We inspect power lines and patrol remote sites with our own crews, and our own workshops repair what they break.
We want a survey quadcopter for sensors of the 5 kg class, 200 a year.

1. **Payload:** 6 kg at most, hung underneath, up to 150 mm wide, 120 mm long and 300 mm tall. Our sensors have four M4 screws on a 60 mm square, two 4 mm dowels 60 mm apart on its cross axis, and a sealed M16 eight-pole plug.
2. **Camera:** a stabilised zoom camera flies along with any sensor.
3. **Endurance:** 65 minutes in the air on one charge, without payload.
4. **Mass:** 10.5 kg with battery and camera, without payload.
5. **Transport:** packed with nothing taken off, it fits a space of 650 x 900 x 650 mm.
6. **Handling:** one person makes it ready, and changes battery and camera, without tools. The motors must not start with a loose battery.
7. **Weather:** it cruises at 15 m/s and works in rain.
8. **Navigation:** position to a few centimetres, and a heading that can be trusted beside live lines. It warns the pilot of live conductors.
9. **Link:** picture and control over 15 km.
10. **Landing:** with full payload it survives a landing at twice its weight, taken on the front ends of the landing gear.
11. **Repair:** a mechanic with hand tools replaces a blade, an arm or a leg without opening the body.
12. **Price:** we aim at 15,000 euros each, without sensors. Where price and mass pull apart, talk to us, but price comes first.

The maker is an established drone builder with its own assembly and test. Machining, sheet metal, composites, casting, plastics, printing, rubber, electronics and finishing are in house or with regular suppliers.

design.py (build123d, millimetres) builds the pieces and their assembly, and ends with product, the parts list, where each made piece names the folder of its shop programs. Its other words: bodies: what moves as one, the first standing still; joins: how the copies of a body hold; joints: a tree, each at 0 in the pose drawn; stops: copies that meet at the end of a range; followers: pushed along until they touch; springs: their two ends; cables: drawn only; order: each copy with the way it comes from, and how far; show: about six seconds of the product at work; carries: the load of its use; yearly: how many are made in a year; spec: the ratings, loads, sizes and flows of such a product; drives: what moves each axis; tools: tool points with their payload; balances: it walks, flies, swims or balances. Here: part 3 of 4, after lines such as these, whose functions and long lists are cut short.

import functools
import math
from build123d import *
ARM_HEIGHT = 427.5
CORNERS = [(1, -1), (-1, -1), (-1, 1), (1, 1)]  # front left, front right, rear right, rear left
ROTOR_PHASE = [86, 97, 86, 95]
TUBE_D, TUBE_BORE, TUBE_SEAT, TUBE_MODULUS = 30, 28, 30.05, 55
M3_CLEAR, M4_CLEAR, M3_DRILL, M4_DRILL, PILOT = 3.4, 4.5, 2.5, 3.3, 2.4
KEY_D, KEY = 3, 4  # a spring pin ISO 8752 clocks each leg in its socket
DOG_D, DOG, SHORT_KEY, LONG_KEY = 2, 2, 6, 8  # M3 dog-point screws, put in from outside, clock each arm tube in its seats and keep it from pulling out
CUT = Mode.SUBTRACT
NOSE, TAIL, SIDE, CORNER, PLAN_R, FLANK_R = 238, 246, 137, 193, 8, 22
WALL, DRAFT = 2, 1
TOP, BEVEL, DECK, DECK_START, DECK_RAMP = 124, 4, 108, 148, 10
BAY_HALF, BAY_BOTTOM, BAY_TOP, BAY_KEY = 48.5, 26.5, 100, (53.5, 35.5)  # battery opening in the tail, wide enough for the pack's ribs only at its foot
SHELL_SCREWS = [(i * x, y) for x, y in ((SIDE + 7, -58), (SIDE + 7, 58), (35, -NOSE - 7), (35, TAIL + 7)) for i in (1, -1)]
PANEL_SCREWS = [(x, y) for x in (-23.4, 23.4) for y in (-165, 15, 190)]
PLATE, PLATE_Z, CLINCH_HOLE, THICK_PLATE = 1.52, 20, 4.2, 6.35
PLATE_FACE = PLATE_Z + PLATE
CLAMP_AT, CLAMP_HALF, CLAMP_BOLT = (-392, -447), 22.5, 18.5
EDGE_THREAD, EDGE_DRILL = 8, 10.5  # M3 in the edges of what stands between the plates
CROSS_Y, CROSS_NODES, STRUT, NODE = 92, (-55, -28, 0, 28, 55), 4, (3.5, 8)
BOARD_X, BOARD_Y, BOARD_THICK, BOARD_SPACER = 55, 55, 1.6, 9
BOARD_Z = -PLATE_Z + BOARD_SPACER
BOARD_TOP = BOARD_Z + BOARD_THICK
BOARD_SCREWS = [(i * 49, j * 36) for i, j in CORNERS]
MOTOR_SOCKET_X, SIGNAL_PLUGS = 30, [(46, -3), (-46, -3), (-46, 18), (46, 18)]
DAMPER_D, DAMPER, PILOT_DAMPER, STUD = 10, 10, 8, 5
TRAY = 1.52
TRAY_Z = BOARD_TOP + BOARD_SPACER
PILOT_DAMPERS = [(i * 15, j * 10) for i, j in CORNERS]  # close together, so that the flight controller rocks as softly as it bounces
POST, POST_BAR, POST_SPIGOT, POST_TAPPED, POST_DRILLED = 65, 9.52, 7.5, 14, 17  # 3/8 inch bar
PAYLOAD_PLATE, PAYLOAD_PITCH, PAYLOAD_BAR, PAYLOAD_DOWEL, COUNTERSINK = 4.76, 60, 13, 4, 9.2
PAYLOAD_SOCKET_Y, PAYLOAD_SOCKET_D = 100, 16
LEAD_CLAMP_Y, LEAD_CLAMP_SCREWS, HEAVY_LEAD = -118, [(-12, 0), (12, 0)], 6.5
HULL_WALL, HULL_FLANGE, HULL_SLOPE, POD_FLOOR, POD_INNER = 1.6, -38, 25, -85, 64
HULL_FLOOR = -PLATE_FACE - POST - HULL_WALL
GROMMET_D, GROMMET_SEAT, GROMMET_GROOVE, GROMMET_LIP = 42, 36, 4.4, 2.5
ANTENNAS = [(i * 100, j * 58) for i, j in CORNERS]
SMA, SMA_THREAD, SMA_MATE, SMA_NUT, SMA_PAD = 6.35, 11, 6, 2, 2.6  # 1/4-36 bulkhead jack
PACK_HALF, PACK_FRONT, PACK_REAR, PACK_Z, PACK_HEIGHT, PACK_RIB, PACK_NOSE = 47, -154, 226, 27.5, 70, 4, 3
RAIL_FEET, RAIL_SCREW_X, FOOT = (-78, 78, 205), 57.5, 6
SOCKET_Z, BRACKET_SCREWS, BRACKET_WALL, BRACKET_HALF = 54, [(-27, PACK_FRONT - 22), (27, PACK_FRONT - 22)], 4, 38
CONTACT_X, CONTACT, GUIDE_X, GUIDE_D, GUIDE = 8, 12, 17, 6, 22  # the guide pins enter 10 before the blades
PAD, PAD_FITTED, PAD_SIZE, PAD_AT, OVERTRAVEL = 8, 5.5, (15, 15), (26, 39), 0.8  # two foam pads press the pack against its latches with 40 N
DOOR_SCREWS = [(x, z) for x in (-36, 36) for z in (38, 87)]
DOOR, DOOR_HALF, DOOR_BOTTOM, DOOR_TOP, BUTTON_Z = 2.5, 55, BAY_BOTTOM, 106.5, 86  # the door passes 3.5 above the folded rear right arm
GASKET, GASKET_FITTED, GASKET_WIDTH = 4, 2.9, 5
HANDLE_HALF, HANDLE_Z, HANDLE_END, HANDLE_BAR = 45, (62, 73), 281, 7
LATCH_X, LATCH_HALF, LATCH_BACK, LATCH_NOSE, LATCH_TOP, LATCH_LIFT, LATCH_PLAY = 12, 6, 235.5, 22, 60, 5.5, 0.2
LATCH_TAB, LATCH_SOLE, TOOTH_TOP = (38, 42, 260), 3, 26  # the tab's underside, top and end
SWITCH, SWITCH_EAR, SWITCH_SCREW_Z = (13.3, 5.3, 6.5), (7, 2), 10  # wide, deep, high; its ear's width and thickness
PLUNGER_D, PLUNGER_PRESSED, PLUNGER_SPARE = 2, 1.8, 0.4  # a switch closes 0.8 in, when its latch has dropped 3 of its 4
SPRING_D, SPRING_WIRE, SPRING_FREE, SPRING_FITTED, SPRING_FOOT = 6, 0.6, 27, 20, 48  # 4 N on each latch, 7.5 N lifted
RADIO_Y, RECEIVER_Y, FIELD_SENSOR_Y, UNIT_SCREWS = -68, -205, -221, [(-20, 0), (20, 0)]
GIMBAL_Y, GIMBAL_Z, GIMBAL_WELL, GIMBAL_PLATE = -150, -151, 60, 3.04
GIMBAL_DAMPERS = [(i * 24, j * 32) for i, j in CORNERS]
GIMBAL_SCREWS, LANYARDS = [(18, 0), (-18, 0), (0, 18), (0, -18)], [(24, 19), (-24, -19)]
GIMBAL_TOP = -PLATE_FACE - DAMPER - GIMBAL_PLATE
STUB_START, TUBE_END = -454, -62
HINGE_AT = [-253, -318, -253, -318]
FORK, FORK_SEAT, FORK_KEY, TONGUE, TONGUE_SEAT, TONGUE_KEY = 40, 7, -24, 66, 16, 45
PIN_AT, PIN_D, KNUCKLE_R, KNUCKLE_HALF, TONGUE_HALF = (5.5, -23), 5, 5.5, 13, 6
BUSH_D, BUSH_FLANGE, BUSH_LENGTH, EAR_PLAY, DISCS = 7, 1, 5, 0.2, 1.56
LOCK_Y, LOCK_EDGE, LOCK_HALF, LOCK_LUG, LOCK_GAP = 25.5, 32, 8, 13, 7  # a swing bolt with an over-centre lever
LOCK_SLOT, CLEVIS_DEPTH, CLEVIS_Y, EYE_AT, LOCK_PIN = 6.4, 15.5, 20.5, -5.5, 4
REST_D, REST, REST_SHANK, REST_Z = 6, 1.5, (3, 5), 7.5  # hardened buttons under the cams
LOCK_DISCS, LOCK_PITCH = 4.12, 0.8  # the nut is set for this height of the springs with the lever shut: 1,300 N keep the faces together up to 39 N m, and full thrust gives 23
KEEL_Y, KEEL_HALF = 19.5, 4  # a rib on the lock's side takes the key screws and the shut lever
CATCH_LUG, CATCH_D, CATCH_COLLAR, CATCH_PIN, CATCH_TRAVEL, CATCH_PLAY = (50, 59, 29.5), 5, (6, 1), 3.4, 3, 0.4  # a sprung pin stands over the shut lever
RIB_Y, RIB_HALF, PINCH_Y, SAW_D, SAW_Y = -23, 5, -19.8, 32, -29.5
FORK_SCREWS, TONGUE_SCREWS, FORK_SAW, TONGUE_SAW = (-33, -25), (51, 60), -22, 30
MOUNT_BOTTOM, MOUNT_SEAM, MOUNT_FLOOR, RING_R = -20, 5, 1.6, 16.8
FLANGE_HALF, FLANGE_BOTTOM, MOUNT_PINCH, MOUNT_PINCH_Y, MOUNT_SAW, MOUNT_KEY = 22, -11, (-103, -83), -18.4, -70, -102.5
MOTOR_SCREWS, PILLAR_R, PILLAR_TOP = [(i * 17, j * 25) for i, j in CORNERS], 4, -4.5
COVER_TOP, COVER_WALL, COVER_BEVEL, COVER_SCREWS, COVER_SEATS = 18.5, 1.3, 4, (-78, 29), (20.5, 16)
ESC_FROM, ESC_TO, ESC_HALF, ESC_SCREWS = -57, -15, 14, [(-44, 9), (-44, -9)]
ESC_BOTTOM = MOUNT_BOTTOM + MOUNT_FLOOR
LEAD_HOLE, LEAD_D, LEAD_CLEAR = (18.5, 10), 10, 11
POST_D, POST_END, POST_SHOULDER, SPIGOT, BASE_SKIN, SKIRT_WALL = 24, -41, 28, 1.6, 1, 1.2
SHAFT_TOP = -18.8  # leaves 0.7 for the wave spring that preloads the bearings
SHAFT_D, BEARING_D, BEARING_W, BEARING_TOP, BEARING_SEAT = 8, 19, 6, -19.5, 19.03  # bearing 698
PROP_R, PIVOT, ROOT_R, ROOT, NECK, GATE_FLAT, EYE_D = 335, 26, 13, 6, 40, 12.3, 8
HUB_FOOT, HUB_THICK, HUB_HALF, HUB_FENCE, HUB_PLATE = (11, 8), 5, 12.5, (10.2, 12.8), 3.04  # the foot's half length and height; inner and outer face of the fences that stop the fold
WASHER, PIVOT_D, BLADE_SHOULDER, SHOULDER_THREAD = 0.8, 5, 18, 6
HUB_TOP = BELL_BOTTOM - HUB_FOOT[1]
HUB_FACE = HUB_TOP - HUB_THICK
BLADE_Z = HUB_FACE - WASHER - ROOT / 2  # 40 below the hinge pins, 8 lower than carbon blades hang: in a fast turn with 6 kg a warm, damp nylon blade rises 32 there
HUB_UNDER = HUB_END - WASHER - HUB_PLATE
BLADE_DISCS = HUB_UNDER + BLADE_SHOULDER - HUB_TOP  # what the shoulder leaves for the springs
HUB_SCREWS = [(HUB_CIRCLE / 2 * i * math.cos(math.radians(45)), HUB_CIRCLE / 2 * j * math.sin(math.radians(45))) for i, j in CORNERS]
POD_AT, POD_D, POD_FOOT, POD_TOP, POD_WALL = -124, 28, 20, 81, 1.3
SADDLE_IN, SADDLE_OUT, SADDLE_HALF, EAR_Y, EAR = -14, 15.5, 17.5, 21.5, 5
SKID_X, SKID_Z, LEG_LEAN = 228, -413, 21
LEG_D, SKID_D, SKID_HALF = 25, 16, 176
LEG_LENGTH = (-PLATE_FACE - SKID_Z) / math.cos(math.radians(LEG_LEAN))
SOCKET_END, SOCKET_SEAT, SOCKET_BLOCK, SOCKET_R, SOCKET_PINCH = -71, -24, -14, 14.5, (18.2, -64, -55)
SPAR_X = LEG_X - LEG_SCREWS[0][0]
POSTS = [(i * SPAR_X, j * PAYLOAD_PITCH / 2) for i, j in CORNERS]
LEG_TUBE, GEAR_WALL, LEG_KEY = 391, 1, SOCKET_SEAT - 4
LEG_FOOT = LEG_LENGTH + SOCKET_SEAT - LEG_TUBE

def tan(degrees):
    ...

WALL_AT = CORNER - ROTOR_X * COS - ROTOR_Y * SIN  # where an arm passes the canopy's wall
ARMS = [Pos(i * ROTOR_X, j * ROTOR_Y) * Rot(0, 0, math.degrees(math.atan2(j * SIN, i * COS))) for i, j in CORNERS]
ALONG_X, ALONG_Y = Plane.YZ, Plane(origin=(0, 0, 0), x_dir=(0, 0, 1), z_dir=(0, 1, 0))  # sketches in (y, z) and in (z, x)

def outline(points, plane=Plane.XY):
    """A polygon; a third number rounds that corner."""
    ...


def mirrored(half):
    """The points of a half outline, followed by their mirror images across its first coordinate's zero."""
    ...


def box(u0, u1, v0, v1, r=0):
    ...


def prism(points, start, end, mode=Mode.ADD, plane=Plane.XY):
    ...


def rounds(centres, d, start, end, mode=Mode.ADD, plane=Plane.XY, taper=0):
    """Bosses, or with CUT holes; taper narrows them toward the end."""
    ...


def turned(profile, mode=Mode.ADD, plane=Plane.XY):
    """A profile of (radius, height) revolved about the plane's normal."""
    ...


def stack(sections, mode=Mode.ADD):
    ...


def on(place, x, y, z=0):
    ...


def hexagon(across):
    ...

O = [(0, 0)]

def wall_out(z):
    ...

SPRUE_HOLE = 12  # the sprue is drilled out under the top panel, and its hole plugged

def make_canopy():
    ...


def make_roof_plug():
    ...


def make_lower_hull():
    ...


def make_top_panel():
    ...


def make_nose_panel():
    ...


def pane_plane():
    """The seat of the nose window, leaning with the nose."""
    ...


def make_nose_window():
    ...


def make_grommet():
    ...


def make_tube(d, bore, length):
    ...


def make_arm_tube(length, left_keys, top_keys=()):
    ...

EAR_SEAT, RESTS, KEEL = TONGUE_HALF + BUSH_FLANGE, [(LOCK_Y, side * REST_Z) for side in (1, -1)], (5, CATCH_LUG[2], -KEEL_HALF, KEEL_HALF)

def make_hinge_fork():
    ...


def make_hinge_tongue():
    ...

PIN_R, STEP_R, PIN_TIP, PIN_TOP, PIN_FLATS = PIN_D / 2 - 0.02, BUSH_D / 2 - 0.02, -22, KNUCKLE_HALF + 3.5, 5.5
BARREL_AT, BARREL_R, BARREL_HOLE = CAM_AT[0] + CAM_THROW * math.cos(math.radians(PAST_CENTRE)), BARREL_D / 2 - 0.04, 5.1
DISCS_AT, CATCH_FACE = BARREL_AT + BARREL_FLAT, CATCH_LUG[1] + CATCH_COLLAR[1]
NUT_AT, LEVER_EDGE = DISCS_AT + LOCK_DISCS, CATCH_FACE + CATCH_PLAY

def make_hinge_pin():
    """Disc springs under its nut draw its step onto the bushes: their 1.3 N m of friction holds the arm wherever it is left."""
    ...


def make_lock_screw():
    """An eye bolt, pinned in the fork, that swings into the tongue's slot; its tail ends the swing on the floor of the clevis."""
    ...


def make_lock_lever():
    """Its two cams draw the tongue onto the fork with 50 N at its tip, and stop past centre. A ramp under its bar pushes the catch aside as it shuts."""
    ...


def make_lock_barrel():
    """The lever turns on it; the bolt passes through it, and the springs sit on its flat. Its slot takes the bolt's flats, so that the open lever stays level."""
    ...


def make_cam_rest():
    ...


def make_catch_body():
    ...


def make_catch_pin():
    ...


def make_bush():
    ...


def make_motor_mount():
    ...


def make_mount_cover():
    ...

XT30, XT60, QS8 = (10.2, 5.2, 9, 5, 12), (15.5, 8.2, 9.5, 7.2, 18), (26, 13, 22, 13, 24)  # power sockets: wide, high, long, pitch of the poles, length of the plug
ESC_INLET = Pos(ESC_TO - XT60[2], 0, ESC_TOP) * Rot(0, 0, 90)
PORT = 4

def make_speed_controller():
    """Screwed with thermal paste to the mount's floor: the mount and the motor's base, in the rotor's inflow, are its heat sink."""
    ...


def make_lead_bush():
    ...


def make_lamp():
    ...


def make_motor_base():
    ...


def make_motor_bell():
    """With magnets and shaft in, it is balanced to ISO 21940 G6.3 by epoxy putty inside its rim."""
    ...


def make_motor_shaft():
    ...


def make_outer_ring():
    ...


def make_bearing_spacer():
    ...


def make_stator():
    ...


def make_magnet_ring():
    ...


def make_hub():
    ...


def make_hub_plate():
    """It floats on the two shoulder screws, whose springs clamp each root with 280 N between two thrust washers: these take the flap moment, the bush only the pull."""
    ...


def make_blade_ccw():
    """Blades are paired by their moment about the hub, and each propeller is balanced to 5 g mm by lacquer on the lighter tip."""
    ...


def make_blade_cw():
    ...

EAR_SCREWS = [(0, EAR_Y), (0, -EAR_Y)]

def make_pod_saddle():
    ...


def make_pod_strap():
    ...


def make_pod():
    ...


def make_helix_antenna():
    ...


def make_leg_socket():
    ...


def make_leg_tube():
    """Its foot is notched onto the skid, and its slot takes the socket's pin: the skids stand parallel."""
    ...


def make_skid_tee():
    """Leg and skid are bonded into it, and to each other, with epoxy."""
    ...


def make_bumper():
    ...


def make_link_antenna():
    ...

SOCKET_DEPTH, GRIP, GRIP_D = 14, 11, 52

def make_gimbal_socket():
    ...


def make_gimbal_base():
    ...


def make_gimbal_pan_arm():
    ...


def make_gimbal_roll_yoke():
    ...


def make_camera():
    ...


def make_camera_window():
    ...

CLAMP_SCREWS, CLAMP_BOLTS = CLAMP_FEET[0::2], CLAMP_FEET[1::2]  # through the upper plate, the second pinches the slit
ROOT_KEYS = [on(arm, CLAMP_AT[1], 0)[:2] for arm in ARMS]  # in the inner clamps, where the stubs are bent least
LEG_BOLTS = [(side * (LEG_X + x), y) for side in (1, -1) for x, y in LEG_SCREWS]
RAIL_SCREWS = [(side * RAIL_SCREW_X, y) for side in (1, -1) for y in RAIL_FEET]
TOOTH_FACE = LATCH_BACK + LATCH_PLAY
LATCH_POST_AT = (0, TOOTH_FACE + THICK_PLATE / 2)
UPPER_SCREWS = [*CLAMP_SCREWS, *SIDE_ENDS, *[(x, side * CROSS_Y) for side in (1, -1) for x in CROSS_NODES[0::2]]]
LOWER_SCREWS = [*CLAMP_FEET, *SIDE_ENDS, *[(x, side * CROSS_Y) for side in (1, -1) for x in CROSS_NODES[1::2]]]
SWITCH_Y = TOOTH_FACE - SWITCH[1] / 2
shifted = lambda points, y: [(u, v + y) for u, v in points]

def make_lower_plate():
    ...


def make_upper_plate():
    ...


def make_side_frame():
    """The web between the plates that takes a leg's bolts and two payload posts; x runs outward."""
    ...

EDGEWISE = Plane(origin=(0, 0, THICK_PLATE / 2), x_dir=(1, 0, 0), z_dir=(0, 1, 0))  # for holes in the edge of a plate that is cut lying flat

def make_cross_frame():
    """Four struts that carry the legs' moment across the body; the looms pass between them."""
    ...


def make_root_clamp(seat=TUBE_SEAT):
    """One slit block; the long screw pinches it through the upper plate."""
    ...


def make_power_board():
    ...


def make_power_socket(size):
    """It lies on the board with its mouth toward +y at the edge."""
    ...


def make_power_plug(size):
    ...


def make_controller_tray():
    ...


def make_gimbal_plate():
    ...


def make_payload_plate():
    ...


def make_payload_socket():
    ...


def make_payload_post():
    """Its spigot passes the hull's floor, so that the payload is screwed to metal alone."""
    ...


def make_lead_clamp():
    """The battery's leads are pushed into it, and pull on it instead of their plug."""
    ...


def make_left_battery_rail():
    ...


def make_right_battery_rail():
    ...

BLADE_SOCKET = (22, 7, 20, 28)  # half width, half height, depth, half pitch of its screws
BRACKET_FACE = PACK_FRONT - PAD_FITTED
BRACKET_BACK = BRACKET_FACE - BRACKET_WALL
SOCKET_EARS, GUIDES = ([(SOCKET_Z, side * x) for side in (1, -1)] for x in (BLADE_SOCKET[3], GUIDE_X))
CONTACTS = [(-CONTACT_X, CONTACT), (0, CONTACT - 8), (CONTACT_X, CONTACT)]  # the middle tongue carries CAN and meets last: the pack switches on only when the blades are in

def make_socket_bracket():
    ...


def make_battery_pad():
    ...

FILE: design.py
def make_battery_socket():
    """The dead half has the blades; its tapered pins centre the pack before they meet, and take its side loads."""
    half, high, deep, ears = BLADE_SOCKET
    with BuildPart() as socket:
        prism(box(SOCKET_Z - high, SOCKET_Z + high, -half, half), PACK_FRONT - deep, PACK_FRONT - 1, plane=ALONG_Y)
        prism(box(SOCKET_Z - high, SOCKET_Z + high, -ears - 5, ears + 5, 4), BRACKET_BACK - 5, BRACKET_BACK, plane=ALONG_Y)
        rounds(SOCKET_EARS, 3, BRACKET_BACK - 5, BRACKET_BACK, CUT, ALONG_Y)
        for x, long in CONTACTS:
            prism([(x - 0.75, PACK_FRONT - 1), (x + 0.75, PACK_FRONT - 1), (x + 0.75, PACK_FRONT + long - 1.5), (x + 0.2, PACK_FRONT + long), (x - 0.2, PACK_FRONT + long), (x - 0.75, PACK_FRONT + long - 1.5)], SOCKET_Z - 5, SOCKET_Z + 5)
        rounds(GUIDES, GUIDE_D, PACK_FRONT - 1, PACK_FRONT + GUIDE - 5, plane=ALONG_Y)
        rounds(GUIDES, GUIDE_D, PACK_FRONT + GUIDE - 5, PACK_FRONT + GUIDE, plane=ALONG_Y, taper=20)
    return socket.part


def make_battery():
    """Its live contacts are sprung and lie deep in slots that no finger or key enters."""
    with BuildPart() as pack:
        case = lambda y, less: outline([(PACK_Z + less, less - PACK_HALF), (PACK_Z + PACK_HEIGHT - less, less - PACK_HALF, 5), (PACK_Z + PACK_HEIGHT - less, PACK_HALF - less, 5), (PACK_Z + less, PACK_HALF - less)], ALONG_Y.offset(y))
        stack([case(PACK_FRONT, PACK_NOSE), case(PACK_FRONT + PACK_NOSE, 0), case(PACK_REAR, 0)])
        prism(mirrored([(PACK_HALF, PACK_FRONT + PACK_NOSE), (PACK_HALF + PACK_RIB, PACK_FRONT + 12), (PACK_HALF + PACK_RIB, PACK_REAR)]), PACK_Z, PACK_Z + PACK_RIB)
        for x, _ in CONTACTS:
            prism(box(SOCKET_Z - 5.6, SOCKET_Z + 5.6, x - 0.9, x + 0.9), PACK_FRONT, PACK_FRONT + CONTACT + 2, CUT, ALONG_Y)
        rounds(GUIDES, GUIDE_D + 0.1, PACK_FRONT, PACK_FRONT + GUIDE + 2, CUT, ALONG_Y)
        rounds([(BUTTON_Z, 0)], 12, PACK_REAR, TAIL + DOOR, plane=ALONG_Y)  # power button
        rounds([(z, x) for x, z in DOOR_SCREWS], 3, PACK_REAR - 7, PACK_REAR, CUT, ALONG_Y)
    return pack.part


def tail_plane():
    """The tail's outer face, leaning with its draft; sketches in (z, x)."""
    return Plane(origin=(0, TAIL + wall_out(0), 0), x_dir=(0, -tan(DRAFT), 1), z_dir=(0, 1, tan(DRAFT)))


LATCH_ROOF = SPRING_FOOT + SPRING_FITTED
LATCH_MID = (PACK_REAR + LATCH_PLAY + LATCH_BACK) / 2


def make_battery_door():
    """It stays on the pack, and has its handle and its two latches."""
    spots, inner = [(z, x) for x, z in DOOR_SCREWS], TAIL + DOOR
    with BuildPart() as door:
        prism(box(DOOR_BOTTOM, DOOR_TOP, -DOOR_HALF, DOOR_HALF, 4), GASKET_FITTED, GASKET_FITTED + DOOR, plane=tail_plane())
        rounds(spots, 9.5, PACK_REAR, inner, plane=ALONG_Y)
        for x, _ in DOOR_SCREWS[::2]:
            prism(box(DOOR_SCREWS[0][1], DOOR_SCREWS[1][1], x - 1, x + 1), PACK_REAR, inner, plane=ALONG_Y)
        prism(box(HANDLE_Z[0], HANDLE_Z[0] + 2, DOOR_SCREWS[0][0], DOOR_SCREWS[2][0]), TOOTH_FACE, inner, plane=ALONG_Y)
        with BuildPart():
            prism(mirrored([(HANDLE_HALF, inner), (HANDLE_HALF - 6, HANDLE_END, 12)]), *HANDLE_Z)
            prism(mirrored([(HANDLE_HALF - HANDLE_BAR, inner), (HANDLE_HALF - HANDLE_BAR - 5, HANDLE_END - HANDLE_BAR, 6)]), *HANDLE_Z, CUT)
        for side in (1, -1):
            x0, x1 = side * LATCH_X - LATCH_HALF - LATCH_PLAY, side * LATCH_X + LATCH_HALF + LATCH_PLAY
            prism(box(x0 - 1.5, x1 + 1.5, PACK_REAR, TOOTH_FACE + 2), PACK_Z, LATCH_ROOF + 2)
            for x in (x0 - 1.5, x1):
                prism(box(x, x + 1.5, TOOTH_FACE, inner + 0.5), PACK_Z, HANDLE_Z[0])
            prism(box(x0, x1, PACK_REAR, TOOTH_FACE), PACK_Z, LATCH_ROOF, CUT)
            prism(box(x0, x1, LATCH_BACK, LATCH_TAB[2]), LATCH_TAB[0], LATCH_TAB[1] + LATCH_LIFT, CUT)
        rounds([(BUTTON_Z, 0)], 13, PACK_REAR, HANDLE_END, CUT, ALONG_Y)
        rounds(spots, M3_CLEAR, PACK_REAR, HANDLE_END, CUT, ALONG_Y)
        rounds(spots, 6.2, PACK_REAR + 4, HANDLE_END, CUT, ALONG_Y)
    return door.part


def make_door_gasket():
    """Over the opening and down its sides; what water gets in runs out below."""
    top, side, foot = BAY_TOP + 1, BAY_HALF + 1, BAY_KEY[1] + 1
    with BuildPart() as gasket:
        prism([(z, x, r) for x, z, r in mirrored([(side, top, 3), (side, foot, 0), (side + GASKET_WIDTH, foot, 0), (side + GASKET_WIDTH, top + GASKET_WIDTH, 4)])], 0, GASKET)
    return gasket.part


def make_battery_latch():
    """Its ramp rides over sill and tooth as the pack goes home, and it drops 4 behind the tooth, onto its switch; a finger lifts its tab."""
    front, (under, over, end) = PACK_REAR + LATCH_PLAY, LATCH_TAB
    with BuildPart() as latch:
        prism([(front, PACK_Z), (LATCH_BACK - LATCH_SOLE, LATCH_NOSE), (LATCH_BACK, LATCH_NOSE), (LATCH_BACK, under), (end, under, 1), (end, over, 1), (LATCH_BACK, over), (LATCH_BACK, LATCH_TOP), (front, LATCH_TOP)], -LATCH_HALF, LATCH_HALF, plane=ALONG_X)
        rounds([(0, LATCH_MID)], SPRING_D + 0.6, SPRING_FOOT, LATCH_TOP, CUT)
    return latch.part


def make_latch_spring():
    with BuildPart() as spring:
        turned(box(SPRING_D / 2 - SPRING_WIRE, SPRING_D / 2, 0, SPRING_FITTED))
    return spring.part


SWITCH_SCREWS = [(side * LATCH_X, SWITCH_SCREW_Z) for side in (1, -1)]


def make_latch_post():
    """Its two teeth stand up past the upper plate, and a switch is screwed in front of each."""
    inner, outer = LATCH_X - LATCH_HALF, LATCH_X + LATCH_HALF
    with BuildPart() as post:
        prism(mirrored([(NODE[0], -PLATE_Z), (NODE[0], -2, 4), (outer, SWITCH_SCREW_Z - 2, 4), (outer, TOOTH_TOP), (inner, TOOTH_TOP), (inner, PLATE_Z)]), 0, THICK_PLATE)
        for end in (1, -1):
            rounds(O, 3, end * PLATE_Z, end * (PLATE_Z - EDGE_THREAD), CUT, EDGEWISE)
            rounds(O, M3_DRILL, end * PLATE_Z, end * (PLATE_Z - EDGE_DRILL), CUT, EDGEWISE)
        rounds(SWITCH_SCREWS, 3, 0, THICK_PLATE, CUT)
    return post.part


def make_latch_switch():
    """Its top lies against the upper plate, and its back against the post."""
    (wide, deep, high), (ear, thick) = SWITCH, SWITCH_EAR
    with BuildPart() as switch:
        prism(box(-wide / 2, wide / 2, TOOTH_FACE - deep, TOOTH_FACE), PLATE_Z - high, PLATE_Z)
        prism(box(-ear / 2, ear / 2, TOOTH_FACE - thick, TOOTH_FACE), SWITCH_SCREW_Z - ear / 2, PLATE_Z - high)
        rounds([(SWITCH_SCREW_Z, 0)], M3_CLEAR, TOOTH_FACE - thick, TOOTH_FACE, CUT, ALONG_Y)
        rounds([(0, SWITCH_Y)], PLUNGER_D + 0.06, PLATE_Z - 4 - PLUNGER_SPARE, PLATE_Z, CUT)
    return switch.part


def make_switch_plunger():
    with BuildPart() as plunger:
        turned([(0, LATCH_NOSE), (PLUNGER_D / 2, LATCH_NOSE, 0.8), (PLUNGER_D / 2, PLATE_Z - 4), (0, PLATE_Z - 4)])
    return plunger.part


# ---------------------------------------------------------------- bought parts
def make_module(half_x, half_y, high, ports, screws=UNIT_SCREWS):
    """Each port is a point on one of its sides."""
    with BuildPart() as module:
        prism(box(-half_x, half_x, -half_y, half_y, 3), 0, high)
        for x, y, z in ports:
            u, v = (PORT, 2.5) if abs(x) == half_x else (2.5, PORT)
            prism(box(x - u, x + u, y - v, y + v), z - 3.5, z + 3.5)
        rounds(screws, 3, 0, 5.5, CUT)
    return module.part


def make_damper(d, high, stud):
    with BuildPart() as damper:
        turned([(0, -stud), (1.5, -stud), (1.5, 0), (d / 2, 0), (d / 2, 2), (d / 2 - 1, high / 2), (d / 2, high - 2), (d / 2, high), (1.5, high), (1.5, high / 2), (0, high / 2)])
    return damper.part


def make_standoff(d, across_flats, length):
    with BuildPart() as standoff:
        prism(hexagon(across_flats), 0, length)
        rounds(O, d, 0, length, CUT)
    return standoff.part


def make_tray_spacer():
    with BuildPart() as spacer:
        prism(hexagon(5.5), 0, BOARD_SPACER)
        rounds(O, 3, -STUD - 1, 0)
        rounds(O, 3, BOARD_SPACER - STUD - 1, BOARD_SPACER, CUT)
    return spacer.part


def make_antenna_jack():
    with BuildPart() as jack:
        prism(hexagon(8), 0, 2)
        rounds(O, SMA, -SMA_THREAD, 0)
        rounds(O, 4, 2, 8)
    return jack.part


def make_cap_screw(d, length):
    head, key = {3: (5.5, 2.5), 4: (7, 3)}[d]
    with BuildPart() as screw:
        turned([(0, d), (head / 2 - d / 12, d), (head / 2, d * 0.9), (head / 2, 0), (d / 2, 0), (d / 2, d * 0.12 - length), (d * 0.38, -length), (0, -length)])
        prism(hexagon(key), d * 0.45, d, CUT)
    return screw.part


def make_key_screw(length):
    with BuildPart() as screw:
        add(make_cap_screw(3, length - DOG))
        rounds(O, DOG_D - 0.04, -length, DOG - length)
    return screw.part


def make_button_screw(d, length):
    with BuildPart() as screw:
        turned([(0, d * 0.55), (d * 0.39, d * 0.55), (d * 0.87, d * 0.22), (d * 0.95, d * 0.08), (d * 0.95, 0), (d / 2, 0), (d / 2, d * 0.12 - length), (d * 0.38, -length), (0, -length)])
        prism(hexagon({3: 2, 4: 2.5}[d]), d * 0.2, d, CUT)
    return screw.part


def make_countersunk_screw():
    with BuildPart() as screw:
        turned([(0, 0), (4.48, 0), (2, -2.48), (2, -11.6), (1.6, -12), (0, -12)])
        prism(hexagon(2.5), -1.8, 0, CUT)
    return screw.part


def make_tapping_screw():
    with BuildPart() as screw:
        turned([(0, 2.4), (1.8, 2.4), (2.75, 1.4), (2.75, 0), (1.45, 0), (1.45, -7.2), (0.3, -9.5), (0, -9.5)])
    return screw.part


def make_shoulder_screw(shoulder):
    with BuildPart() as screw:
        turned([(0, 4), (4.2, 4), (4.5, 3.7), (4.5, 0), (PIN_R, 0), (PIN_R, -shoulder), (2, -shoulder), (2, 0.5 - shoulder - SHOULDER_THREAD), (1.6, -shoulder - SHOULDER_THREAD), (0, -shoulder - SHOULDER_THREAD)])
        prism(hexagon(2.5), 1.5, 4, CUT)
    return screw.part


def make_insert():
    with BuildPart() as insert:
        turned(box(1.5, 2, -4, 0))
    return insert.part


def make_clinch_nut():
    with BuildPart() as nut:
        turned([(1.5, -0.9), (CLINCH_HOLE / 2, -0.9), (CLINCH_HOLE / 2, 0), (3.15, 0), (3.15, 1.5), (1.5, 1.5)])
    return nut.part


def make_nylon_insert_nut(d):
    across_flats, metal, high = {3: (5.5, 2.4, 4), 4: (7, 3.2, 5), 5: (8, 4.7, 6.2)}[d]
    with BuildPart() as nut:
        prism(hexagon(across_flats), 0, metal)
        rounds(O, across_flats * 0.945, metal, high, taper=14)
        rounds(O, d, 0, high, CUT)
    return nut.part


# ---------------------------------------------------------------- places
BODY, FLIP, FORWARD, AFT, OUTWARD = Pos(0, 0, ARM_HEIGHT), Rot(180, 0, 0), Rot(90, 0, 0), Rot(-90, 0, 0), Rot(0, 90, 0)
ARM = [BODY * arm for arm in ARMS]
HINGE = [arm * Pos(x, 0) for arm, x in zip(ARM, HINGE_AT)]
ROTOR = [arm * Rot(0, 0, phase) for arm, phase in zip(ARM, ROTOR_PHASE)]
BLADE = [[rotor * Rot(0, 0, turn) * Pos(PIVOT, 0, BLADE_Z) for turn in (0, 180)] for rotor in ROTOR]
PIVOTS = [place for pair in BLADE for place in pair]
POD = [arm * Pos(POD_AT, 0) for arm in ARM[:2]]
LEG = [BODY * Rot(0, 0, turn) * Pos(SKID_X, 0, SKID_Z) * Rot(0, -LEG_LEAN, 0) for turn in (0, 180)]
GIMBAL = BODY * Pos(0, GIMBAL_Y, GIMBAL_Z)
OUTLETS = [BODY * Pos(i * MOTOR_SOCKET_X, j * BOARD_Y, BOARD_TOP) * Rot(0, 0, 90 - 90 * j) for i, j in CORNERS]
INLET = BODY * Pos(0, -BOARD_Y, BOARD_TOP) * Rot(0, 0, 180)
PAYLOAD_OUTLET = BODY * Pos(0, BOARD_Y, BOARD_TOP)
LATCHES = [BODY * Pos(side * LATCH_X, 0) for side in (1, -1)]
LOCK = [hinge * Pos(0, LOCK_Y) * OUTWARD for hinge in HINGE]
BARRELS = [hinge * Pos(BARREL_AT, LOCK_Y) for hinge in HINGE]
LEG_KEYS = [leg * Pos(SOCKET_R - KEY, 0, LEG_LENGTH + LEG_KEY) * OUTWARD for leg in LEG]

BEARING_SEATS = (BEARING_TOP - BEARING_W, POST_END)
STUBS = [x - FORK_SEAT - STUB_START for x in HINGE_AT[:2]]
BOOMS = [TUBE_END - x - TONGUE_SEAT for x in HINGE_AT[:2]]
RADIO, RECEIVER, PILOT_CASE, FIELD_SENSOR = (35, 18, 20), (28, 14, 14), (32, 21, 16), (26, 8, 48)  # half sizes and height
PILOT_AT, RADIO_AT, RECEIVER_AT, SENSOR_AT = BODY * Pos(0, 0, TRAY_Z + TRAY + PILOT_DAMPER), BODY * Pos(0, RADIO_Y, -PLATE_FACE) * FLIP, BODY * Pos(0, RECEIVER_Y, -PLATE_Z), BODY * Pos(0, FIELD_SENSOR_Y, PLATE_FACE)
PILOT_PORTS = {**{name: (x, -PILOT_CASE[1], 9) for name, x in (("radio", 16), ("receiver", 10), ("gimbal", 4), ("battery", -4), ("sensor", -10))}, "payload": (0, PILOT_CASE[1], 9), "latches": (10, PILOT_CASE[1], 9),
               **{f"arm {k}": (i * 24, j * PILOT_CASE[1], 9) for k, (i, j) in enumerate(CORNERS)}, "supply 0": (PILOT_CASE[0], -3, 9), "supply 3": (PILOT_CASE[0], 14, 9)}
RADIO_PORTS = {"data": (17, RADIO[1], 13), "supply": (-17, RADIO[1], 13), "video": (7, RADIO[1], 13), **{f"antenna {k}": (i * RADIO[0], -j * 8, 13) for k, (i, j) in enumerate(CORNERS)}}
RECEIVER_PORTS = {"data": (14, RECEIVER[1], 9), "antenna 0": (22, RECEIVER[1], 7), "antenna 1": (-22, RECEIVER[1], 7)}
SENSOR_PORTS = {"data": (-18, FIELD_SENSOR[1], 16)}


def spots(points, z, turn=Location(), base=BODY):
    return [base * Pos(x, y, z) * turn for x, y in points]


if __name__ == "__main__":
    cap, button = functools.cache(make_cap_screw), functools.cache(make_button_screw)
    ring = functools.cache(make_tube)
    fork, tongue, bush, pin, pin_nut, lock = make_hinge_fork(), make_hinge_tongue(), make_bush(), make_hinge_pin(), make_nylon_insert_nut(5), make_lock_screw()
    lever, barrel, rest, catch_body, catch_pin = make_lock_lever(), make_lock_barrel(), make_cam_rest(), make_catch_body(), make_catch_pin()
    short_key, long_key, switch, plunger, tray_spacer = make_key_screw(SHORT_KEY), make_key_screw(LONG_KEY), make_latch_switch(), make_switch_plunger(), make_tray_spacer()
    damper, pilot_damper = make_damper(DAMPER_D, DAMPER, STUD + 1), make_damper(PILOT_DAMPER, PILOT_DAMPER, STUD)
    mount, cover, controller, lamp, lead_bush = make_motor_mount(), make_mount_cover(), make_speed_controller(), make_lamp(), make_lead_bush()
    base, bell, shaft, spacer, stator, magnets = make_motor_base(), make_motor_bell(), make_motor_shaft(), make_bearing_spacer(), make_stator(), make_magnet_ring()
    outer_ring, insert, blade_nut, sunk, jack_nut = make_outer_ring(), make_insert(), make_nylon_insert_nut(4), make_countersunk_screw(), make_standoff(SMA, 8, SMA_NUT)
    hub, hub_plate, blade_ccw, blade_cw, blade_screw = make_hub(), make_hub_plate(), make_blade_ccw(), make_blade_cw(), make_shoulder_screw(BLADE_SHOULDER)
    saddle, strap, pod, helix = make_pod_saddle(), make_pod_strap(), make_pod(), make_helix_antenna()
    leg_socket, leg_tube, tee, bumper, antenna, jack = make_leg_socket(), make_leg_tube(), make_skid_tee(), make_bumper(), make_link_antenna(), make_antenna_jack()
    clamp, side_frame, cross_frame, grommet, nut, clinch, tapping = make_root_clamp(), make_side_frame(), make_cross_frame(), make_grommet(), make_nylon_insert_nut(3), make_clinch_nut(), make_tapping_screw()
    post, standoff, outlet, plug = make_payload_post(), make_standoff(3, 5.5, BOARD_SPACER), make_power_socket(XT60), make_power_plug(XT60)
    latch, latch_spring, pad = make_battery_latch(), make_latch_spring(), make_battery_pad()
    stubs = [make_arm_tube(length, [length + FORK_SEAT + FORK_KEY], [CLAMP_AT[1] - STUB_START]) for length in STUBS]
    booms = [make_arm_tube(length, (TONGUE_KEY - TONGUE_SEAT, length + MOUNT_KEY - TUBE_END)) for length in BOOMS]
    unit_screws = [*spots(shifted(UNIT_SCREWS, RADIO_Y), -PLATE_Z), *spots(shifted(UNIT_SCREWS, RECEIVER_Y), -PLATE_FACE, FLIP), *spots(shifted(UNIT_SCREWS, FIELD_SENSOR_Y), PLATE_Z, FLIP)]
    assembly = Compound(children=[
        BODY * Pos(0, 0, -PLATE_FACE) * make_lower_plate(),  # Lower plate-1
        BODY * Pos(0, 0, PLATE_Z) * make_upper_plate(),  # Upper plate-1
        *[arm * Pos(x - THICK_PLATE / 2, 0) * Location(ALONG_X) * clamp for arm in ARM for x in CLAMP_AT],  # Root clamp
        *[BODY * Rot(0, 0, turn) * Pos(SPAR_X, 0) * side_frame for turn in (0, 180)],  # Side frame
        *[BODY * Pos(0, side * CROSS_Y + THICK_PLATE / 2) * FORWARD * cross_frame for side in (1, -1)],  # Cross frame
        *[place * button(3, 8) for place in spots(LOWER_SCREWS, -PLATE_FACE, FLIP) + spots(UPPER_SCREWS, PLATE_FACE)],  # Frame screw
        *[place * cap(3, 30) for place in spots(CLAMP_BOLTS, PLATE_FACE)],  # Clamp bolt
        *[place * long_key for place in spots(ROOT_KEYS, PLATE_FACE)],  # Root key screw
        *[place * ring(KEY_D, 1.8, KEY) for place in LEG_KEYS],  # Key pin
        *[place * clinch for place in spots(RAIL_SCREWS + BRACKET_SCREWS, PLATE_Z, FLIP)],  # Clinch nut
        *[place * post for place in spots(POSTS, -PLATE_FACE - POST)],  # Payload post
        *[place * cap(4, 55) for place in spots(POSTS, PLATE_FACE)],  # Post screw
        BODY * Pos(0, 0, HULL_FLOOR - PAYLOAD_PLATE) * make_payload_plate(),  # Payload plate-1
        *[place * sunk for place in spots(POSTS, HULL_FLOOR - PAYLOAD_PLATE + 0.12, FLIP)],  # Payload screw
        BODY * Pos(0, PAYLOAD_SOCKET_Y, HULL_FLOOR) * make_payload_socket(),  # Payload socket-1
        BODY * Pos(0, PAYLOAD_SOCKET_Y, HULL_FLOOR + HULL_WALL) * make_standoff(PAYLOAD_SOCKET_D, 19, 3),  # Payload socket nut-1
        *[place * standoff for place in spots(BOARD_SCREWS, -PLATE_Z)],  # Board spacer
        *[place * button(3, 5) for place in spots(BOARD_SCREWS, -PLATE_FACE, FLIP)],  # Spacer screw
        BODY * Pos(0, 0, BOARD_Z) * make_power_board(),  # Power board-1
        *[place * outlet for place in OUTLETS],  # Motor socket
        *[place * plug for place in OUTLETS],  # Motor plug
        INLET * make_power_socket(QS8),  # Supply socket-1
        INLET * make_power_plug(QS8),  # Supply plug-1
        PAYLOAD_OUTLET * make_power_socket(XT30),  # Payload outlet-1
        PAYLOAD_OUTLET * make_power_plug(XT30),  # Payload plug-1
        BODY * Pos(0, LEAD_CLAMP_Y) * make_lead_clamp(),  # Lead clamp-1
        *[place * tapping for place in spots(shifted(LEAD_CLAMP_SCREWS, LEAD_CLAMP_Y), -PLATE_FACE, FLIP)],  # Lead clamp screw
        *[place * tray_spacer for place in spots(BOARD_SCREWS, BOARD_TOP)],  # Tray spacer
        *[place * button(3, 6) for place in spots(BOARD_SCREWS, TRAY_Z + TRAY)],  # Tray screw
        *[place * pilot_damper for place in spots(PILOT_DAMPERS, 0, FLIP, PILOT_AT)],  # Damper
        *[place * button(3, 5) for place in spots(PILOT_DAMPERS, TRAY_Z, FLIP)],  # Tray damper screw
        *[place * damper for place in spots(shifted(GIMBAL_DAMPERS, GIMBAL_Y), -PLATE_FACE - DAMPER)],  # Gimbal damper
        *[place * button(3, 6) for place in spots(shifted(GIMBAL_DAMPERS, GIMBAL_Y), -PLATE_Z)],  # Damper screw
        BODY * Pos(0, 0, TRAY_Z) * make_controller_tray(),  # Controller tray-1
        PILOT_AT * make_module(*PILOT_CASE, PILOT_PORTS.values(), PILOT_DAMPERS),  # Flight controller-1
        RADIO_AT * make_module(*RADIO, RADIO_PORTS.values()),  # Radio-1
        RECEIVER_AT * make_module(*RECEIVER, RECEIVER_PORTS.values()),  # RTK receiver-1
        SENSOR_AT * make_module(*FIELD_SENSOR, SENSOR_PORTS.values()),  # Field sensor-1
        *[place * button(3, 6) for place in unit_screws],  # Unit screw
        BODY * make_left_battery_rail(),  # Left battery rail-1
        BODY * make_right_battery_rail(),  # Right battery rail-1
        *[place * cap(3, 10) for place in spots(RAIL_SCREWS, PLATE_FACE + FOOT)],  # Rail screw
        BODY * make_socket_bracket(),  # Socket bracket-1
        *[place * cap(3, 10) for place in spots(BRACKET_SCREWS, PLATE_FACE + FOOT)],  # Bracket screw
        *[BODY * Pos(side * PAD_AT[0], BRACKET_FACE, PAD_AT[1]) * AFT * pad for side in (1, -1)],  # Battery pad
        BODY * make_battery_socket(),  # Battery socket-1
        *[BODY * Pos(x, BRACKET_FACE, z) * AFT * button(3, 8) for z, x in SOCKET_EARS],  # Socket screw
        BODY * make_battery(),  # Battery-1
        BODY * make_battery_door(),  # Battery door-1
        BODY * Location(tail_plane().offset(GASKET_FITTED - GASKET)) * make_door_gasket(),  # Door gasket-1
        *[BODY * Pos(x, PACK_REAR + 4, z) * AFT * cap(3, 10) for x, z in DOOR_SCREWS],  # Door screw
        BODY * Pos(0, TOOTH_FACE + THICK_PLATE) * FORWARD * make_latch_post(),  # Latch post-1
        *[BODY * Pos(*LATCH_POST_AT) * turn * Pos(0, 0, PLATE_FACE) * button(3, 8) for turn in (FLIP, Location())],  # Latch post screw
        *[place * switch for place in LATCHES],  # Latch switch
        *[place * Pos(0, SWITCH_Y) * plunger for place in LATCHES],  # Switch plunger
        *[place * Pos(0, TOOTH_FACE - SWITCH_EAR[1], SWITCH_SCREW_Z) * FORWARD * button(3, 8) for place in LATCHES],  # Switch screw
        *[place * latch for place in LATCHES],  # Battery latch
        *[place * Pos(0, LATCH_MID, SPRING_FOOT) * latch_spring for place in LATCHES],  # Latch spring
        BODY * make_canopy(),  # Canopy-1
        BODY * Pos(0, 0, DECK) * make_roof_plug(),  # Roof plug-1
        BODY * make_top_panel(),  # Top panel-1
        *[place * tapping for place in spots(PANEL_SCREWS, DECK - WALL, FLIP)],  # Panel screw
        BODY * make_nose_panel(),  # Nose panel-1
        BODY * Location(pane_plane()) * make_nose_window(),  # Nose window-1
        BODY * make_lower_hull(),  # Lower hull-1
        *[place * insert for place in spots(SHELL_SCREWS, HULL_FLANGE + HULL_WALL, FLIP)],  # Shell insert
        *[place * button(3, 6) for place in spots(SHELL_SCREWS, HULL_FLANGE, FLIP)],  # Shell screw
        *[place * jack for place in spots(ANTENNAS, HULL_FLOOR + SMA_PAD)],  # Antenna jack
        *[place * jack_nut for place in spots(ANTENNAS, HULL_FLOOR, FLIP)],  # Jack nut
        *[place * antenna for place in spots(ANTENNAS, HULL_FLOOR + SMA_PAD - SMA_THREAD + SMA_MATE)],  # Link antenna
        BODY * Pos(0, GIMBAL_Y, GIMBAL_TOP) * make_gimbal_plate(),  # Gimbal plate-1
        BODY * Pos(0, GIMBAL_Y, GIMBAL_TOP) * make_gimbal_socket(),  # Gimbal socket-1
        *[place * button(3, 8) for place in spots(shifted(GIMBAL_SCREWS, GIMBAL_Y), GIMBAL_TOP + GIMBAL_PLATE)],  # Gimbal screw
        GIMBAL * make_gimbal_base(),  # Gimbal base-1
        GIMBAL * make_gimbal_pan_arm(),  # Gimbal pan arm-1
        GIMBAL * make_gimbal_roll_yoke(),  # Gimbal roll yoke-1
        GIMBAL * make_camera(),  # Camera-1
        GIMBAL * make_camera_window(),  # Camera window-1
        *[arm * Pos(STUB_START, 0) * OUTWARD * stubs[0] for arm in ARM[0::2]],  # Long stub
        *[arm * Pos(STUB_START, 0) * OUTWARD * stubs[1] for arm in ARM[1::2]],  # Short stub
        *[arm * Pos(WALL_AT - 1, 0) * OUTWARD * grommet for arm in ARM],  # Arm grommet
        *[hinge * fork for hinge in HINGE],  # Hinge fork
        *[hinge * tongue for hinge in HINGE],  # Hinge tongue
        *[hinge * Pos(*PIN_AT) * turn * Pos(0, 0, TONGUE_HALF) * bush for hinge in HINGE for turn in (Location(), FLIP)],  # Hinge bush
        *[hinge * Pos(*PIN_AT) * pin for hinge in HINGE],  # Hinge pin
        *[hinge * Pos(*PIN_AT, -KNUCKLE_HALF - DISCS) * ring(10, 5.2, DISCS) for hinge in HINGE],  # Disc springs
        *[hinge * Pos(*PIN_AT, -KNUCKLE_HALF - DISCS) * FLIP * pin_nut for hinge in HINGE],  # Pin nut
        *[place * lock for place in LOCK],  # Lock screw
        *[hinge * Pos(EYE_AT, LOCK_Y, -LOCK_HALF) * ring(LOCK_PIN, 2.4, 2 * LOCK_HALF) for hinge in HINGE],  # Lock pin
        *[hinge * lever for hinge in HINGE],  # Lock lever
        *[place * barrel for place in BARRELS],  # Lock barrel
        *[place * Pos(0, 0, DISCS_AT) * ring(10, 5.2, LOCK_DISCS) for place in LOCK],  # Lock springs
        *[place * Pos(0, 0, NUT_AT) * Rot(0, 0, 30) * pin_nut for place in LOCK],  # Lock nut
        *[hinge * Pos(TONGUE_SEAT, y, z) * OUTWARD * rest for hinge in HINGE for y, z in RESTS],  # Cam rest
        *[place * Pos(0, 0, CATCH_FACE) * catch_body for place in LOCK],  # Catch body
        *[place * Pos(0, 0, CATCH_FACE) * catch_pin for place in LOCK],  # Catch pin
        *[hinge * Pos(x, KEEL_Y) * AFT * short_key for hinge in HINGE for x in (FORK_KEY, TONGUE_KEY)],  # Hinge key screw
        *[arm * Pos(MOUNT_KEY, FLANGE_HALF) * AFT * long_key for arm in ARM],  # Mount key screw
        *[hinge * Pos(x, PINCH_Y, RIB_HALF) * cap(3, 10) for hinge in HINGE for x in FORK_SCREWS],  # Fork screw
        *[hinge * Pos(x, PINCH_Y, RIB_HALF) * cap(3, 10) for hinge in HINGE for x in TONGUE_SCREWS],  # Tongue screw
        *[hinge * Pos(TONGUE_SEAT, 0) * OUTWARD * booms[0] for hinge in HINGE[0::2]],  # Short arm tube
        *[hinge * Pos(TONGUE_SEAT, 0) * OUTWARD * booms[1] for hinge in HINGE[1::2]],  # Long arm tube
        *[arm * mount for arm in ARM],  # Motor mount
        *[arm * Pos(x, MOUNT_PINCH_Y, FLANGE_BOTTOM) * FLIP * cap(3, 16) for arm in ARM for x in MOUNT_PINCH],  # Mount screw
        *[arm * cover for arm in ARM],  # Mount cover
        *[arm * Pos(COVER_SCREWS[0], 0, COVER_SEATS[0]) * button(3, 5) for arm in ARM],  # Short cover screw
        *[arm * Pos(COVER_SCREWS[1], 0, COVER_SEATS[1]) * cap(3, 16) for arm in ARM],  # Long cover screw
        *[arm * controller for arm in ARM],  # Speed controller
        *[place * button(3, 6) for arm in ARM for place in spots(ESC_SCREWS, MOUNT_BOTTOM, FLIP, arm)],  # Controller screw
        *[arm * ESC_INLET * plug for arm in ARM],  # Controller plug
        *[arm * lamp for arm in ARM],  # Navigation lamp
        *[arm * base for arm in ARM],  # Motor base
        *[place * cap(3, 20) for arm in ARM for place in spots(MOTOR_SCREWS, PILLAR_TOP, base=arm)],  # Motor screw
        *[arm * Pos(*LEAD_HOLE, MOUNT_BOTTOM + MOUNT_FLOOR) * lead_bush for arm in ARM],  # Lead bush
        *[arm * stator for arm in ARM],  # Stator
        *[arm * Pos(0, 0, z) * outer_ring for arm in ARM for z in BEARING_SEATS],  # Bearing outer ring
        *[arm * Pos(0, 0, z) * ring(11.5, SHAFT_D, BEARING_W) for arm in ARM for z in BEARING_SEATS],  # Bearing inner ring
        *[arm * Pos(0, 0, POST_END + BEARING_W) * spacer for arm in ARM],  # Bearing spacer
        *[rotor * shaft for rotor in ROTOR],  # Motor shaft
        *[rotor * Pos(0, 0, BEARING_TOP) * ring(11.5, 8.2, SHAFT_TOP - BEARING_TOP) for rotor in ROTOR],  # Bearing spring
        *[rotor * Pos(0, 0, SHAFT_TOP) * ring(12, 4.3, 1) for rotor in ROTOR],  # Shaft washer
        *[rotor * Pos(0, 0, SHAFT_TOP + 1) * button(4, 8) for rotor in ROTOR],  # Shaft screw
        *[rotor * bell for rotor in ROTOR],  # Motor bell
        *[rotor * magnets for rotor in ROTOR],  # Magnet ring
        *[rotor * hub for rotor in ROTOR],  # Propeller hub
        *[rotor * Pos(0, 0, HUB_UNDER) * hub_plate for rotor in ROTOR],  # Hub plate
        *[place * cap(3, 18) for rotor in ROTOR for place in spots(HUB_SCREWS, HUB_FACE, FLIP, rotor)],  # Hub screw
        *[place * blade_ccw for pair in BLADE[0::2] for place in pair],  # Blade CCW
        *[place * blade_cw for pair in BLADE[1::2] for place in pair],  # Blade CW
        *[place * Pos(0, 0, -ROOT / 2) * ring(EYE_D, PIVOT_D + 0.02, ROOT) for place in PIVOTS],  # Blade bush
        *[place * turn * Pos(0, 0, ROOT / 2) * ring(2 * HUB_HALF, 5.3, WASHER) for place in PIVOTS for turn in (Location(), FLIP)],  # Blade washer
        *[place * Pos(0, 0, HUB_TOP - BLADE_Z) * ring(10, 5.2, BLADE_DISCS) for place in PIVOTS],  # Blade springs
        *[place * Pos(0, 0, HUB_TOP + BLADE_DISCS - BLADE_Z) * blade_screw for place in PIVOTS],  # Blade screw
        *[place * Pos(0, 0, HUB_UNDER - BLADE_Z) * FLIP * blade_nut for place in PIVOTS],  # Blade nut
        *[place * saddle for place in POD],  # Pod saddle
        *[place * strap for place in POD],  # Pod strap
        *[place * helix for place in POD],  # Helix antenna
        *[place * pod for place in POD],  # Antenna pod
        *[place * cap(3, 16) for seat in POD for place in spots(EAR_SCREWS, EAR, base=seat)],  # Pod screw
        *[place * nut for seat in POD for place in spots(EAR_SCREWS, -EAR, FLIP, seat)],  # Pod nut
        *[place * cap(4, 55) for place in spots(LEG_BOLTS, PLATE_FACE)],  # Leg bolt
        *[leg * Pos(0, 0, LEG_LENGTH) * leg_socket for leg in LEG],  # Leg socket
        *[leg * Pos(RIB_HALF, SOCKET_PINCH[0], LEG_LENGTH + z) * OUTWARD * cap(3, 10) for leg in LEG for z in SOCKET_PINCH[1:]],  # Leg screw
        *[leg * Pos(0, 0, LEG_FOOT) * leg_tube for leg in LEG],  # Leg tube
        *[leg * FORWARD * Pos(0, 0, -SKID_HALF) * ring(SKID_D, SKID_D - 2 * GEAR_WALL, 2 * SKID_HALF) for leg in LEG],  # Skid tube
        *[leg * tee for leg in LEG],  # Skid tee
        *[leg * turn * Pos(0, 0, SKID_HALF) * bumper for leg in LEG for turn in (FORWARD, AFT)],  # Skid bumper
    ])


# ---------------------------------------------------------------- product
UP, DOWN, AHEAD, ASTERN = (0, 0, 1), (0, 0, -1), (0, -1, 0), (0, 1, 0)
SIDES = ["front left", "front right", "rear right", "rear left"]
GREY, BLACK, ANODISED, CARBON = "#58585a plastic", "#1e1e1e plastic", "#2a2a2b anodised", "#202020 plastic"
AL6061, AL7075 = "aluminium 6061-T6", "aluminium 7075-T6"


def way(place, x, y, z=0):
    return tuple(Vector(on(place, x, y, z)) - place.position)


def each(name, count, first=0):
    return [f"{name}-{first + n + 1}" for n in range(count)]


def own(k, *names, count=1):
    """The copies that belong to arm or leg k."""
    return [copy for name in names for copy in each(name, count, k * count)]


def stub(k):
    return f"{('Long', 'Short')[k % 2]} stub-{k // 2 + 1}"


def boom(k):
    return f"{('Short', 'Long')[k % 2]} arm tube-{k // 2 + 1}"


def blades(k):
    return own(k // 2, ("Blade CCW", "Blade CW")[k % 2], count=2)


def made(material, finish, *names):
    return {name: {"folder": name.lower().replace(" ", "_"), "material": material, "finish": finish} for name in names}


def standard(size, *names):
    return {name: {"bought": size, "finish": "blackened steel"} for name in names}  # plated with black zinc-nickel against the weather


def unit(text, grams, finish=BLACK, threads=(), **more):
    return {"bought": text, "grams": grams, "finish": finish, **({"threads": list(threads)} if threads else {}), **more}


def thread(male, d, pitch, start, end):
    return {"male": male, "d": d, "pitch": pitch, "from": start, "to": end}


def tapped(points, start, end):
    return [thread(False, 3, 0.5, (x, y, start), (x, y, end)) for x, y in points]


def carbon_tube(d, bore, length, plies=""):
    return unit(f"roll-wrapped carbon fibre tube {d} x {bore} x {length}{plies}, ground outside to h9", round(math.pi / 4 * (d * d - bore * bore) * length * 1.55e-3), CARBON, material="carbon fibre")


def arm_tube(length):
    return carbon_tube(TUBE_D, TUBE_BORE, length, f", all plies woven, {TUBE_MODULUS} GPa lengthwise")


def key_screw(length):
    return unit(f"socket cap screw M3 x {length} with dog point {DOG_D} x {DOG}, thread lock", 0.7, "blackened steel", [thread(True, 3, 0.5, (0, 0, 0), (0, 0, DOG - length))])


def studded(stud, high, deep):
    """M3 male below and female above."""
    return [thread(True, 3, 0.5, (0, 0, 0), (0, 0, -stud)), *tapped(O, high, high - deep)]


GIMBAL_UNIT = "three-axis gimbal with brushless motors, encoders and 4K zoom camera, 12 V 10 W"
MOTOR_KIT = "frameless brushless outrunner motor 6912, 24 slots 28 poles, 125 rpm/V, 48 V 1200 W"
BASE_TOP = GIMBAL_TOP - SOCKET_DEPTH - GIMBAL_Z
CATCH_UNIT = f"press-fit spring plunger {CATCH_D} x {CATCH_FACE - CATCH_LUG[0]} with collar and round-nosed pin, stainless, stroke {CATCH_TRAVEL}, 3 to 8 N"
SWITCH_UNIT = "sealed subminiature snap switch with leads and M3 ear, gold contacts 5 V 0.1 A, 0.75 N"
pieces = {
    **made("ASA", GREY, "Canopy", "Lower hull"),
    **made("ASA", BLACK, "Top panel"),
    **made("acrylic", "#0c0c0c plastic", "Nose window"),
    **made("PA12", GREY, "Nose panel", "Battery door", "Antenna pod"),
    **made("PA12", BLACK, "Mount cover", "Pod saddle", "Pod strap", "Skid tee", "Left battery rail", "Right battery rail", "Socket bracket", "Battery latch", "Lead clamp"),
    **made("PA6-GF30", "#4a4a4b plastic", "Blade CCW", "Blade CW"),
    **made("foam", "black rubber", "Skid bumper", "Battery pad", "Door gasket"),
    **made(AL7075, ANODISED, "Lower plate", "Upper plate", "Hinge fork", "Hinge tongue", "Lock lever", "Propeller hub", "Hub plate"),
    **made(AL6061, ANODISED, "Root clamp", "Side frame", "Cross frame", "Motor mount", "Motor base", "Motor bell", "Leg socket", "Latch post", "Controller tray", "Gimbal plate", "Payload plate"),
    **made(AL6061, "aluminium", "Bearing spacer", "Payload post"),
    **made("stainless steel 303", "blackened steel", "Lock screw"),
    **made("stainless steel 304", "stainless steel", "Latch spring"),
    **made("stainless steel 420", "stainless steel", "Hinge pin", "Lock barrel", "Motor shaft"),
    **made("FR4", "green", "Power board"),
    **standard("ISO4762 M3x10, thread lock", "Bracket screw", "Rail screw", "Door screw", "Fork screw", "Tongue screw", "Leg screw"),
    **standard("ISO4762 M3x16, thread lock", "Mount screw", "Long cover screw"),
    **standard("ISO4762 M3x18, thread lock", "Hub screw"),
    **standard("ISO4762 M3x16", "Pod screw"),
    **standard("ISO4762 M3x20, thread lock", "Motor screw"),
    **standard("ISO4762 M3x30, thread lock", "Clamp bolt"),
    **standard("ISO4762 M4x55, thread lock", "Leg bolt", "Post screw"),
    **standard("ISO7380 M3x5, thread lock", "Short cover screw", "Spacer screw", "Tray damper screw"),
    **standard("ISO7380 M3x6, thread lock", "Damper screw", "Tray screw", "Unit screw", "Controller screw"),
    **standard("ISO7380 M3x6, nylon patch", "Shell screw"),
    **standard("ISO7380 M3x8, thread lock", "Frame screw", "Gimbal screw", "Socket screw", "Latch post screw", "Switch screw"),
    **standard("ISO7380 M4x8, thread lock", "Shaft screw"),
    **standard("ISO10642 M4x12, nylon patch", "Payload screw"),
    **standard("ISO10511 M3", "Pod nut"),
    **standard("ISO10511 M4", "Blade nut"),
    **standard("ISO7040 M5", "Pin nut", "Lock nut"),
    **standard("TAPPING 2.9x9.5", "Panel screw", "Lead clamp screw"),
    "Root key screw": key_screw(LONG_KEY),
    "Hinge key screw": key_screw(SHORT_KEY),
    "Mount key screw": key_screw(LONG_KEY),
    "Blade springs": unit(f"four disc springs DIN 2093 A10 in series, free height 3, 280 N at {BLADE_DISCS:.2f}", 0.9, "steel", material="stainless spring steel 301"),
    "Lock springs": unit(f"two opposed packs of four nested disc springs DIN 2093 A10, free height 4.5, 1300 N at {LOCK_DISCS}", 1.8, "steel", material="stainless spring steel 301"),
    "Bearing spring": unit("single-turn wave spring 8.2 x 11.5, free height 1.5, 30 N at 0.7", 0.1, "steel", material="stainless spring steel 301"),
    "Disc springs": unit(f"three nested disc springs DIN 2093 A10, free height 1.75, 975 N at {DISCS}", 0.7, "steel", material="stainless spring steel 301"),
    "Key pin": unit(f"slotted spring pin ISO 8752 {KEY_D} x {KEY}, stainless", 0.1, "stainless steel", material="stainless spring steel 301"),
    "Lock pin": unit(f"coiled spring pin ISO 8750 {LOCK_PIN} x {2 * LOCK_HALF}, stainless", 1, "stainless steel", material="stainless spring steel 301"),
    "Lead bush": unit("nylon snap-in cable bush for a 10 mm hole", 0.2, material="PA6"),
    "Roof plug": unit(f"snap-in sealing plug for a {SPRUE_HOLE} mm hole", 0.3, material="LDPE"),
    "Arm grommet": unit(f"open grommet {TUBE_D} for a {GROMMET_SEAT} mm hole", 6, "black rubber", material="rubber EPDM"),
    "Cam rest": unit(f"hardened stainless rest button {REST_D} x {REST} with press-in shank {REST_SHANK[0]} x {REST_SHANK[1]}", 0.6, "blackened steel", material="stainless steel 420"),
    "Catch body": unit(CATCH_UNIT, 0.9, "blackened steel", material="stainless steel 303"),
    "Catch pin": unit(CATCH_UNIT, 0.4, "stainless steel", material="stainless steel 303"),
    "Latch switch": unit(SWITCH_UNIT, 1.5),
    "Switch plunger": unit(SWITCH_UNIT, 0.1),
    "Shaft washer": unit("large washer ISO 7093 M4, stainless", 0.8, "stainless steel", material="stainless steel 304"),
    "Blade washer": unit(f"thrust washer 5.3 x {2 * HUB_HALF:g} x {WASHER}, glass-filled PTFE", 0.8, material="PTFE"),

    "Clinch nut": unit("self-clinching nut M3, hardened stainless type SP, for sheet to 90 HRB", 0.3, "stainless steel", tapped(O, 1.5, -0.9), material="stainless steel 420"),
    "Shell insert": {"bought": "INSERT M3x4"},
    "Bearing outer ring": {"bought": "BEARING 698"},
    "Bearing inner ring": {"bought": "BEARING 698"},
    "Blade screw": unit(f"shoulder screw 5 x {BLADE_SHOULDER} M4, grade 12.9", 5, "blackened steel", [thread(True, 4, 0.7, (0, 0, -BLADE_SHOULDER), (0, 0, -BLADE_SHOULDER - SHOULDER_THREAD))]),
    "Blade bush": unit(f"plain bush {PIVOT_D} x {EYE_D} x {ROOT}, sintered bronze", 1.2, "brass", material="sintered bronze"),
    "Hinge bush": unit("flanged plain bush 5 x 7 x 5, bronze", 1.1, "brass", material="phosphor bronze"),
    "Board spacer": unit(f"aluminium hex standoff M3 x {BOARD_SPACER}, female both ends", 0.4, "aluminium", tapped(O, 0, BOARD_SPACER), material=AL6061),
    "Tray spacer": unit(f"aluminium hex standoff M3 x {BOARD_SPACER}, male-female", 0.6, "aluminium", studded(STUD + 1, BOARD_SPACER, STUD + 1), material=AL6061),
    # On these the flight controller bounces at 26 Hz and rocks at 11 to 26, and the gimbal swings at 15: all below the rotors' 40 to 70
    "Damper": unit("silicone gel bobbin mount 8 x 8 M3, male-female, 0.4 N/mm", 1.6, "black rubber", studded(STUD, PILOT_DAMPER, PILOT_DAMPER / 2)),
    "Gimbal damper": unit("silicone gel bobbin mount 10 x 10 M3, male-female, 1.5 N/mm", 2.5, "black rubber", studded(STUD + 1, DAMPER, DAMPER / 2)),
    "Long stub": arm_tube(STUBS[0]),
    "Short stub": arm_tube(STUBS[1]),
    "Short arm tube": arm_tube(BOOMS[0]),
    "Long arm tube": arm_tube(BOOMS[1]),
    "Leg tube": carbon_tube(LEG_D, LEG_D - 2 * GEAR_WALL, LEG_TUBE),
    "Skid tube": carbon_tube(SKID_D, SKID_D - 2 * GEAR_WALL, 2 * SKID_HALF),
    "Stator": unit(MOTOR_KIT, 135, "copper"),
    "Magnet ring": unit(MOTOR_KIT, 60, "steel"),
    "Speed controller": unit("potted sensorless speed controller 14S 50 A on an aluminium base, with XT60 inlet, CAN and lamp output", 38, threads=tapped(ESC_SCREWS, ESC_BOTTOM, ESC_BOTTOM + 5.5)),
    "Navigation lamp": unit("LED navigation lamp 5 V 0.5 W", 1, "clear"),
    "Helix antenna": unit("multi-band GNSS helix antenna with CAN compass", 16),
    "Link antenna": unit("2.4 GHz rubber whip antenna with SMA plug", 18, threads=[thread(False, SMA, 0.706, (0, 0, 0), (0, 0, -SMA_MATE))]),
    "Antenna jack": unit("SMA bulkhead jack", 3, "brass", [thread(True, SMA, 0.706, (0, 0, 0), (0, 0, -SMA_THREAD))]),
    "Jack nut": unit("serrated nut 1/4-36 for an SMA jack", 0.4, "brass", [thread(False, SMA, 0.706, (0, 0, 0), (0, 0, SMA_NUT))]),
    "Flight controller": unit("flight controller with two inertial units, barometer and compass, 5 V 3 W", 55, threads=tapped(PILOT_DAMPERS, 0, 5.5)),
    "Radio": unit("video and control radio with Ethernet input, 15 km, 12 V 6 W", 70, "aluminium", tapped(UNIT_SCREWS, 0, 5.5)),
    "RTK receiver": unit("dual-antenna RTK receiver 5 V 1 W", 25, threads=tapped(UNIT_SCREWS, 0, 5.5)),
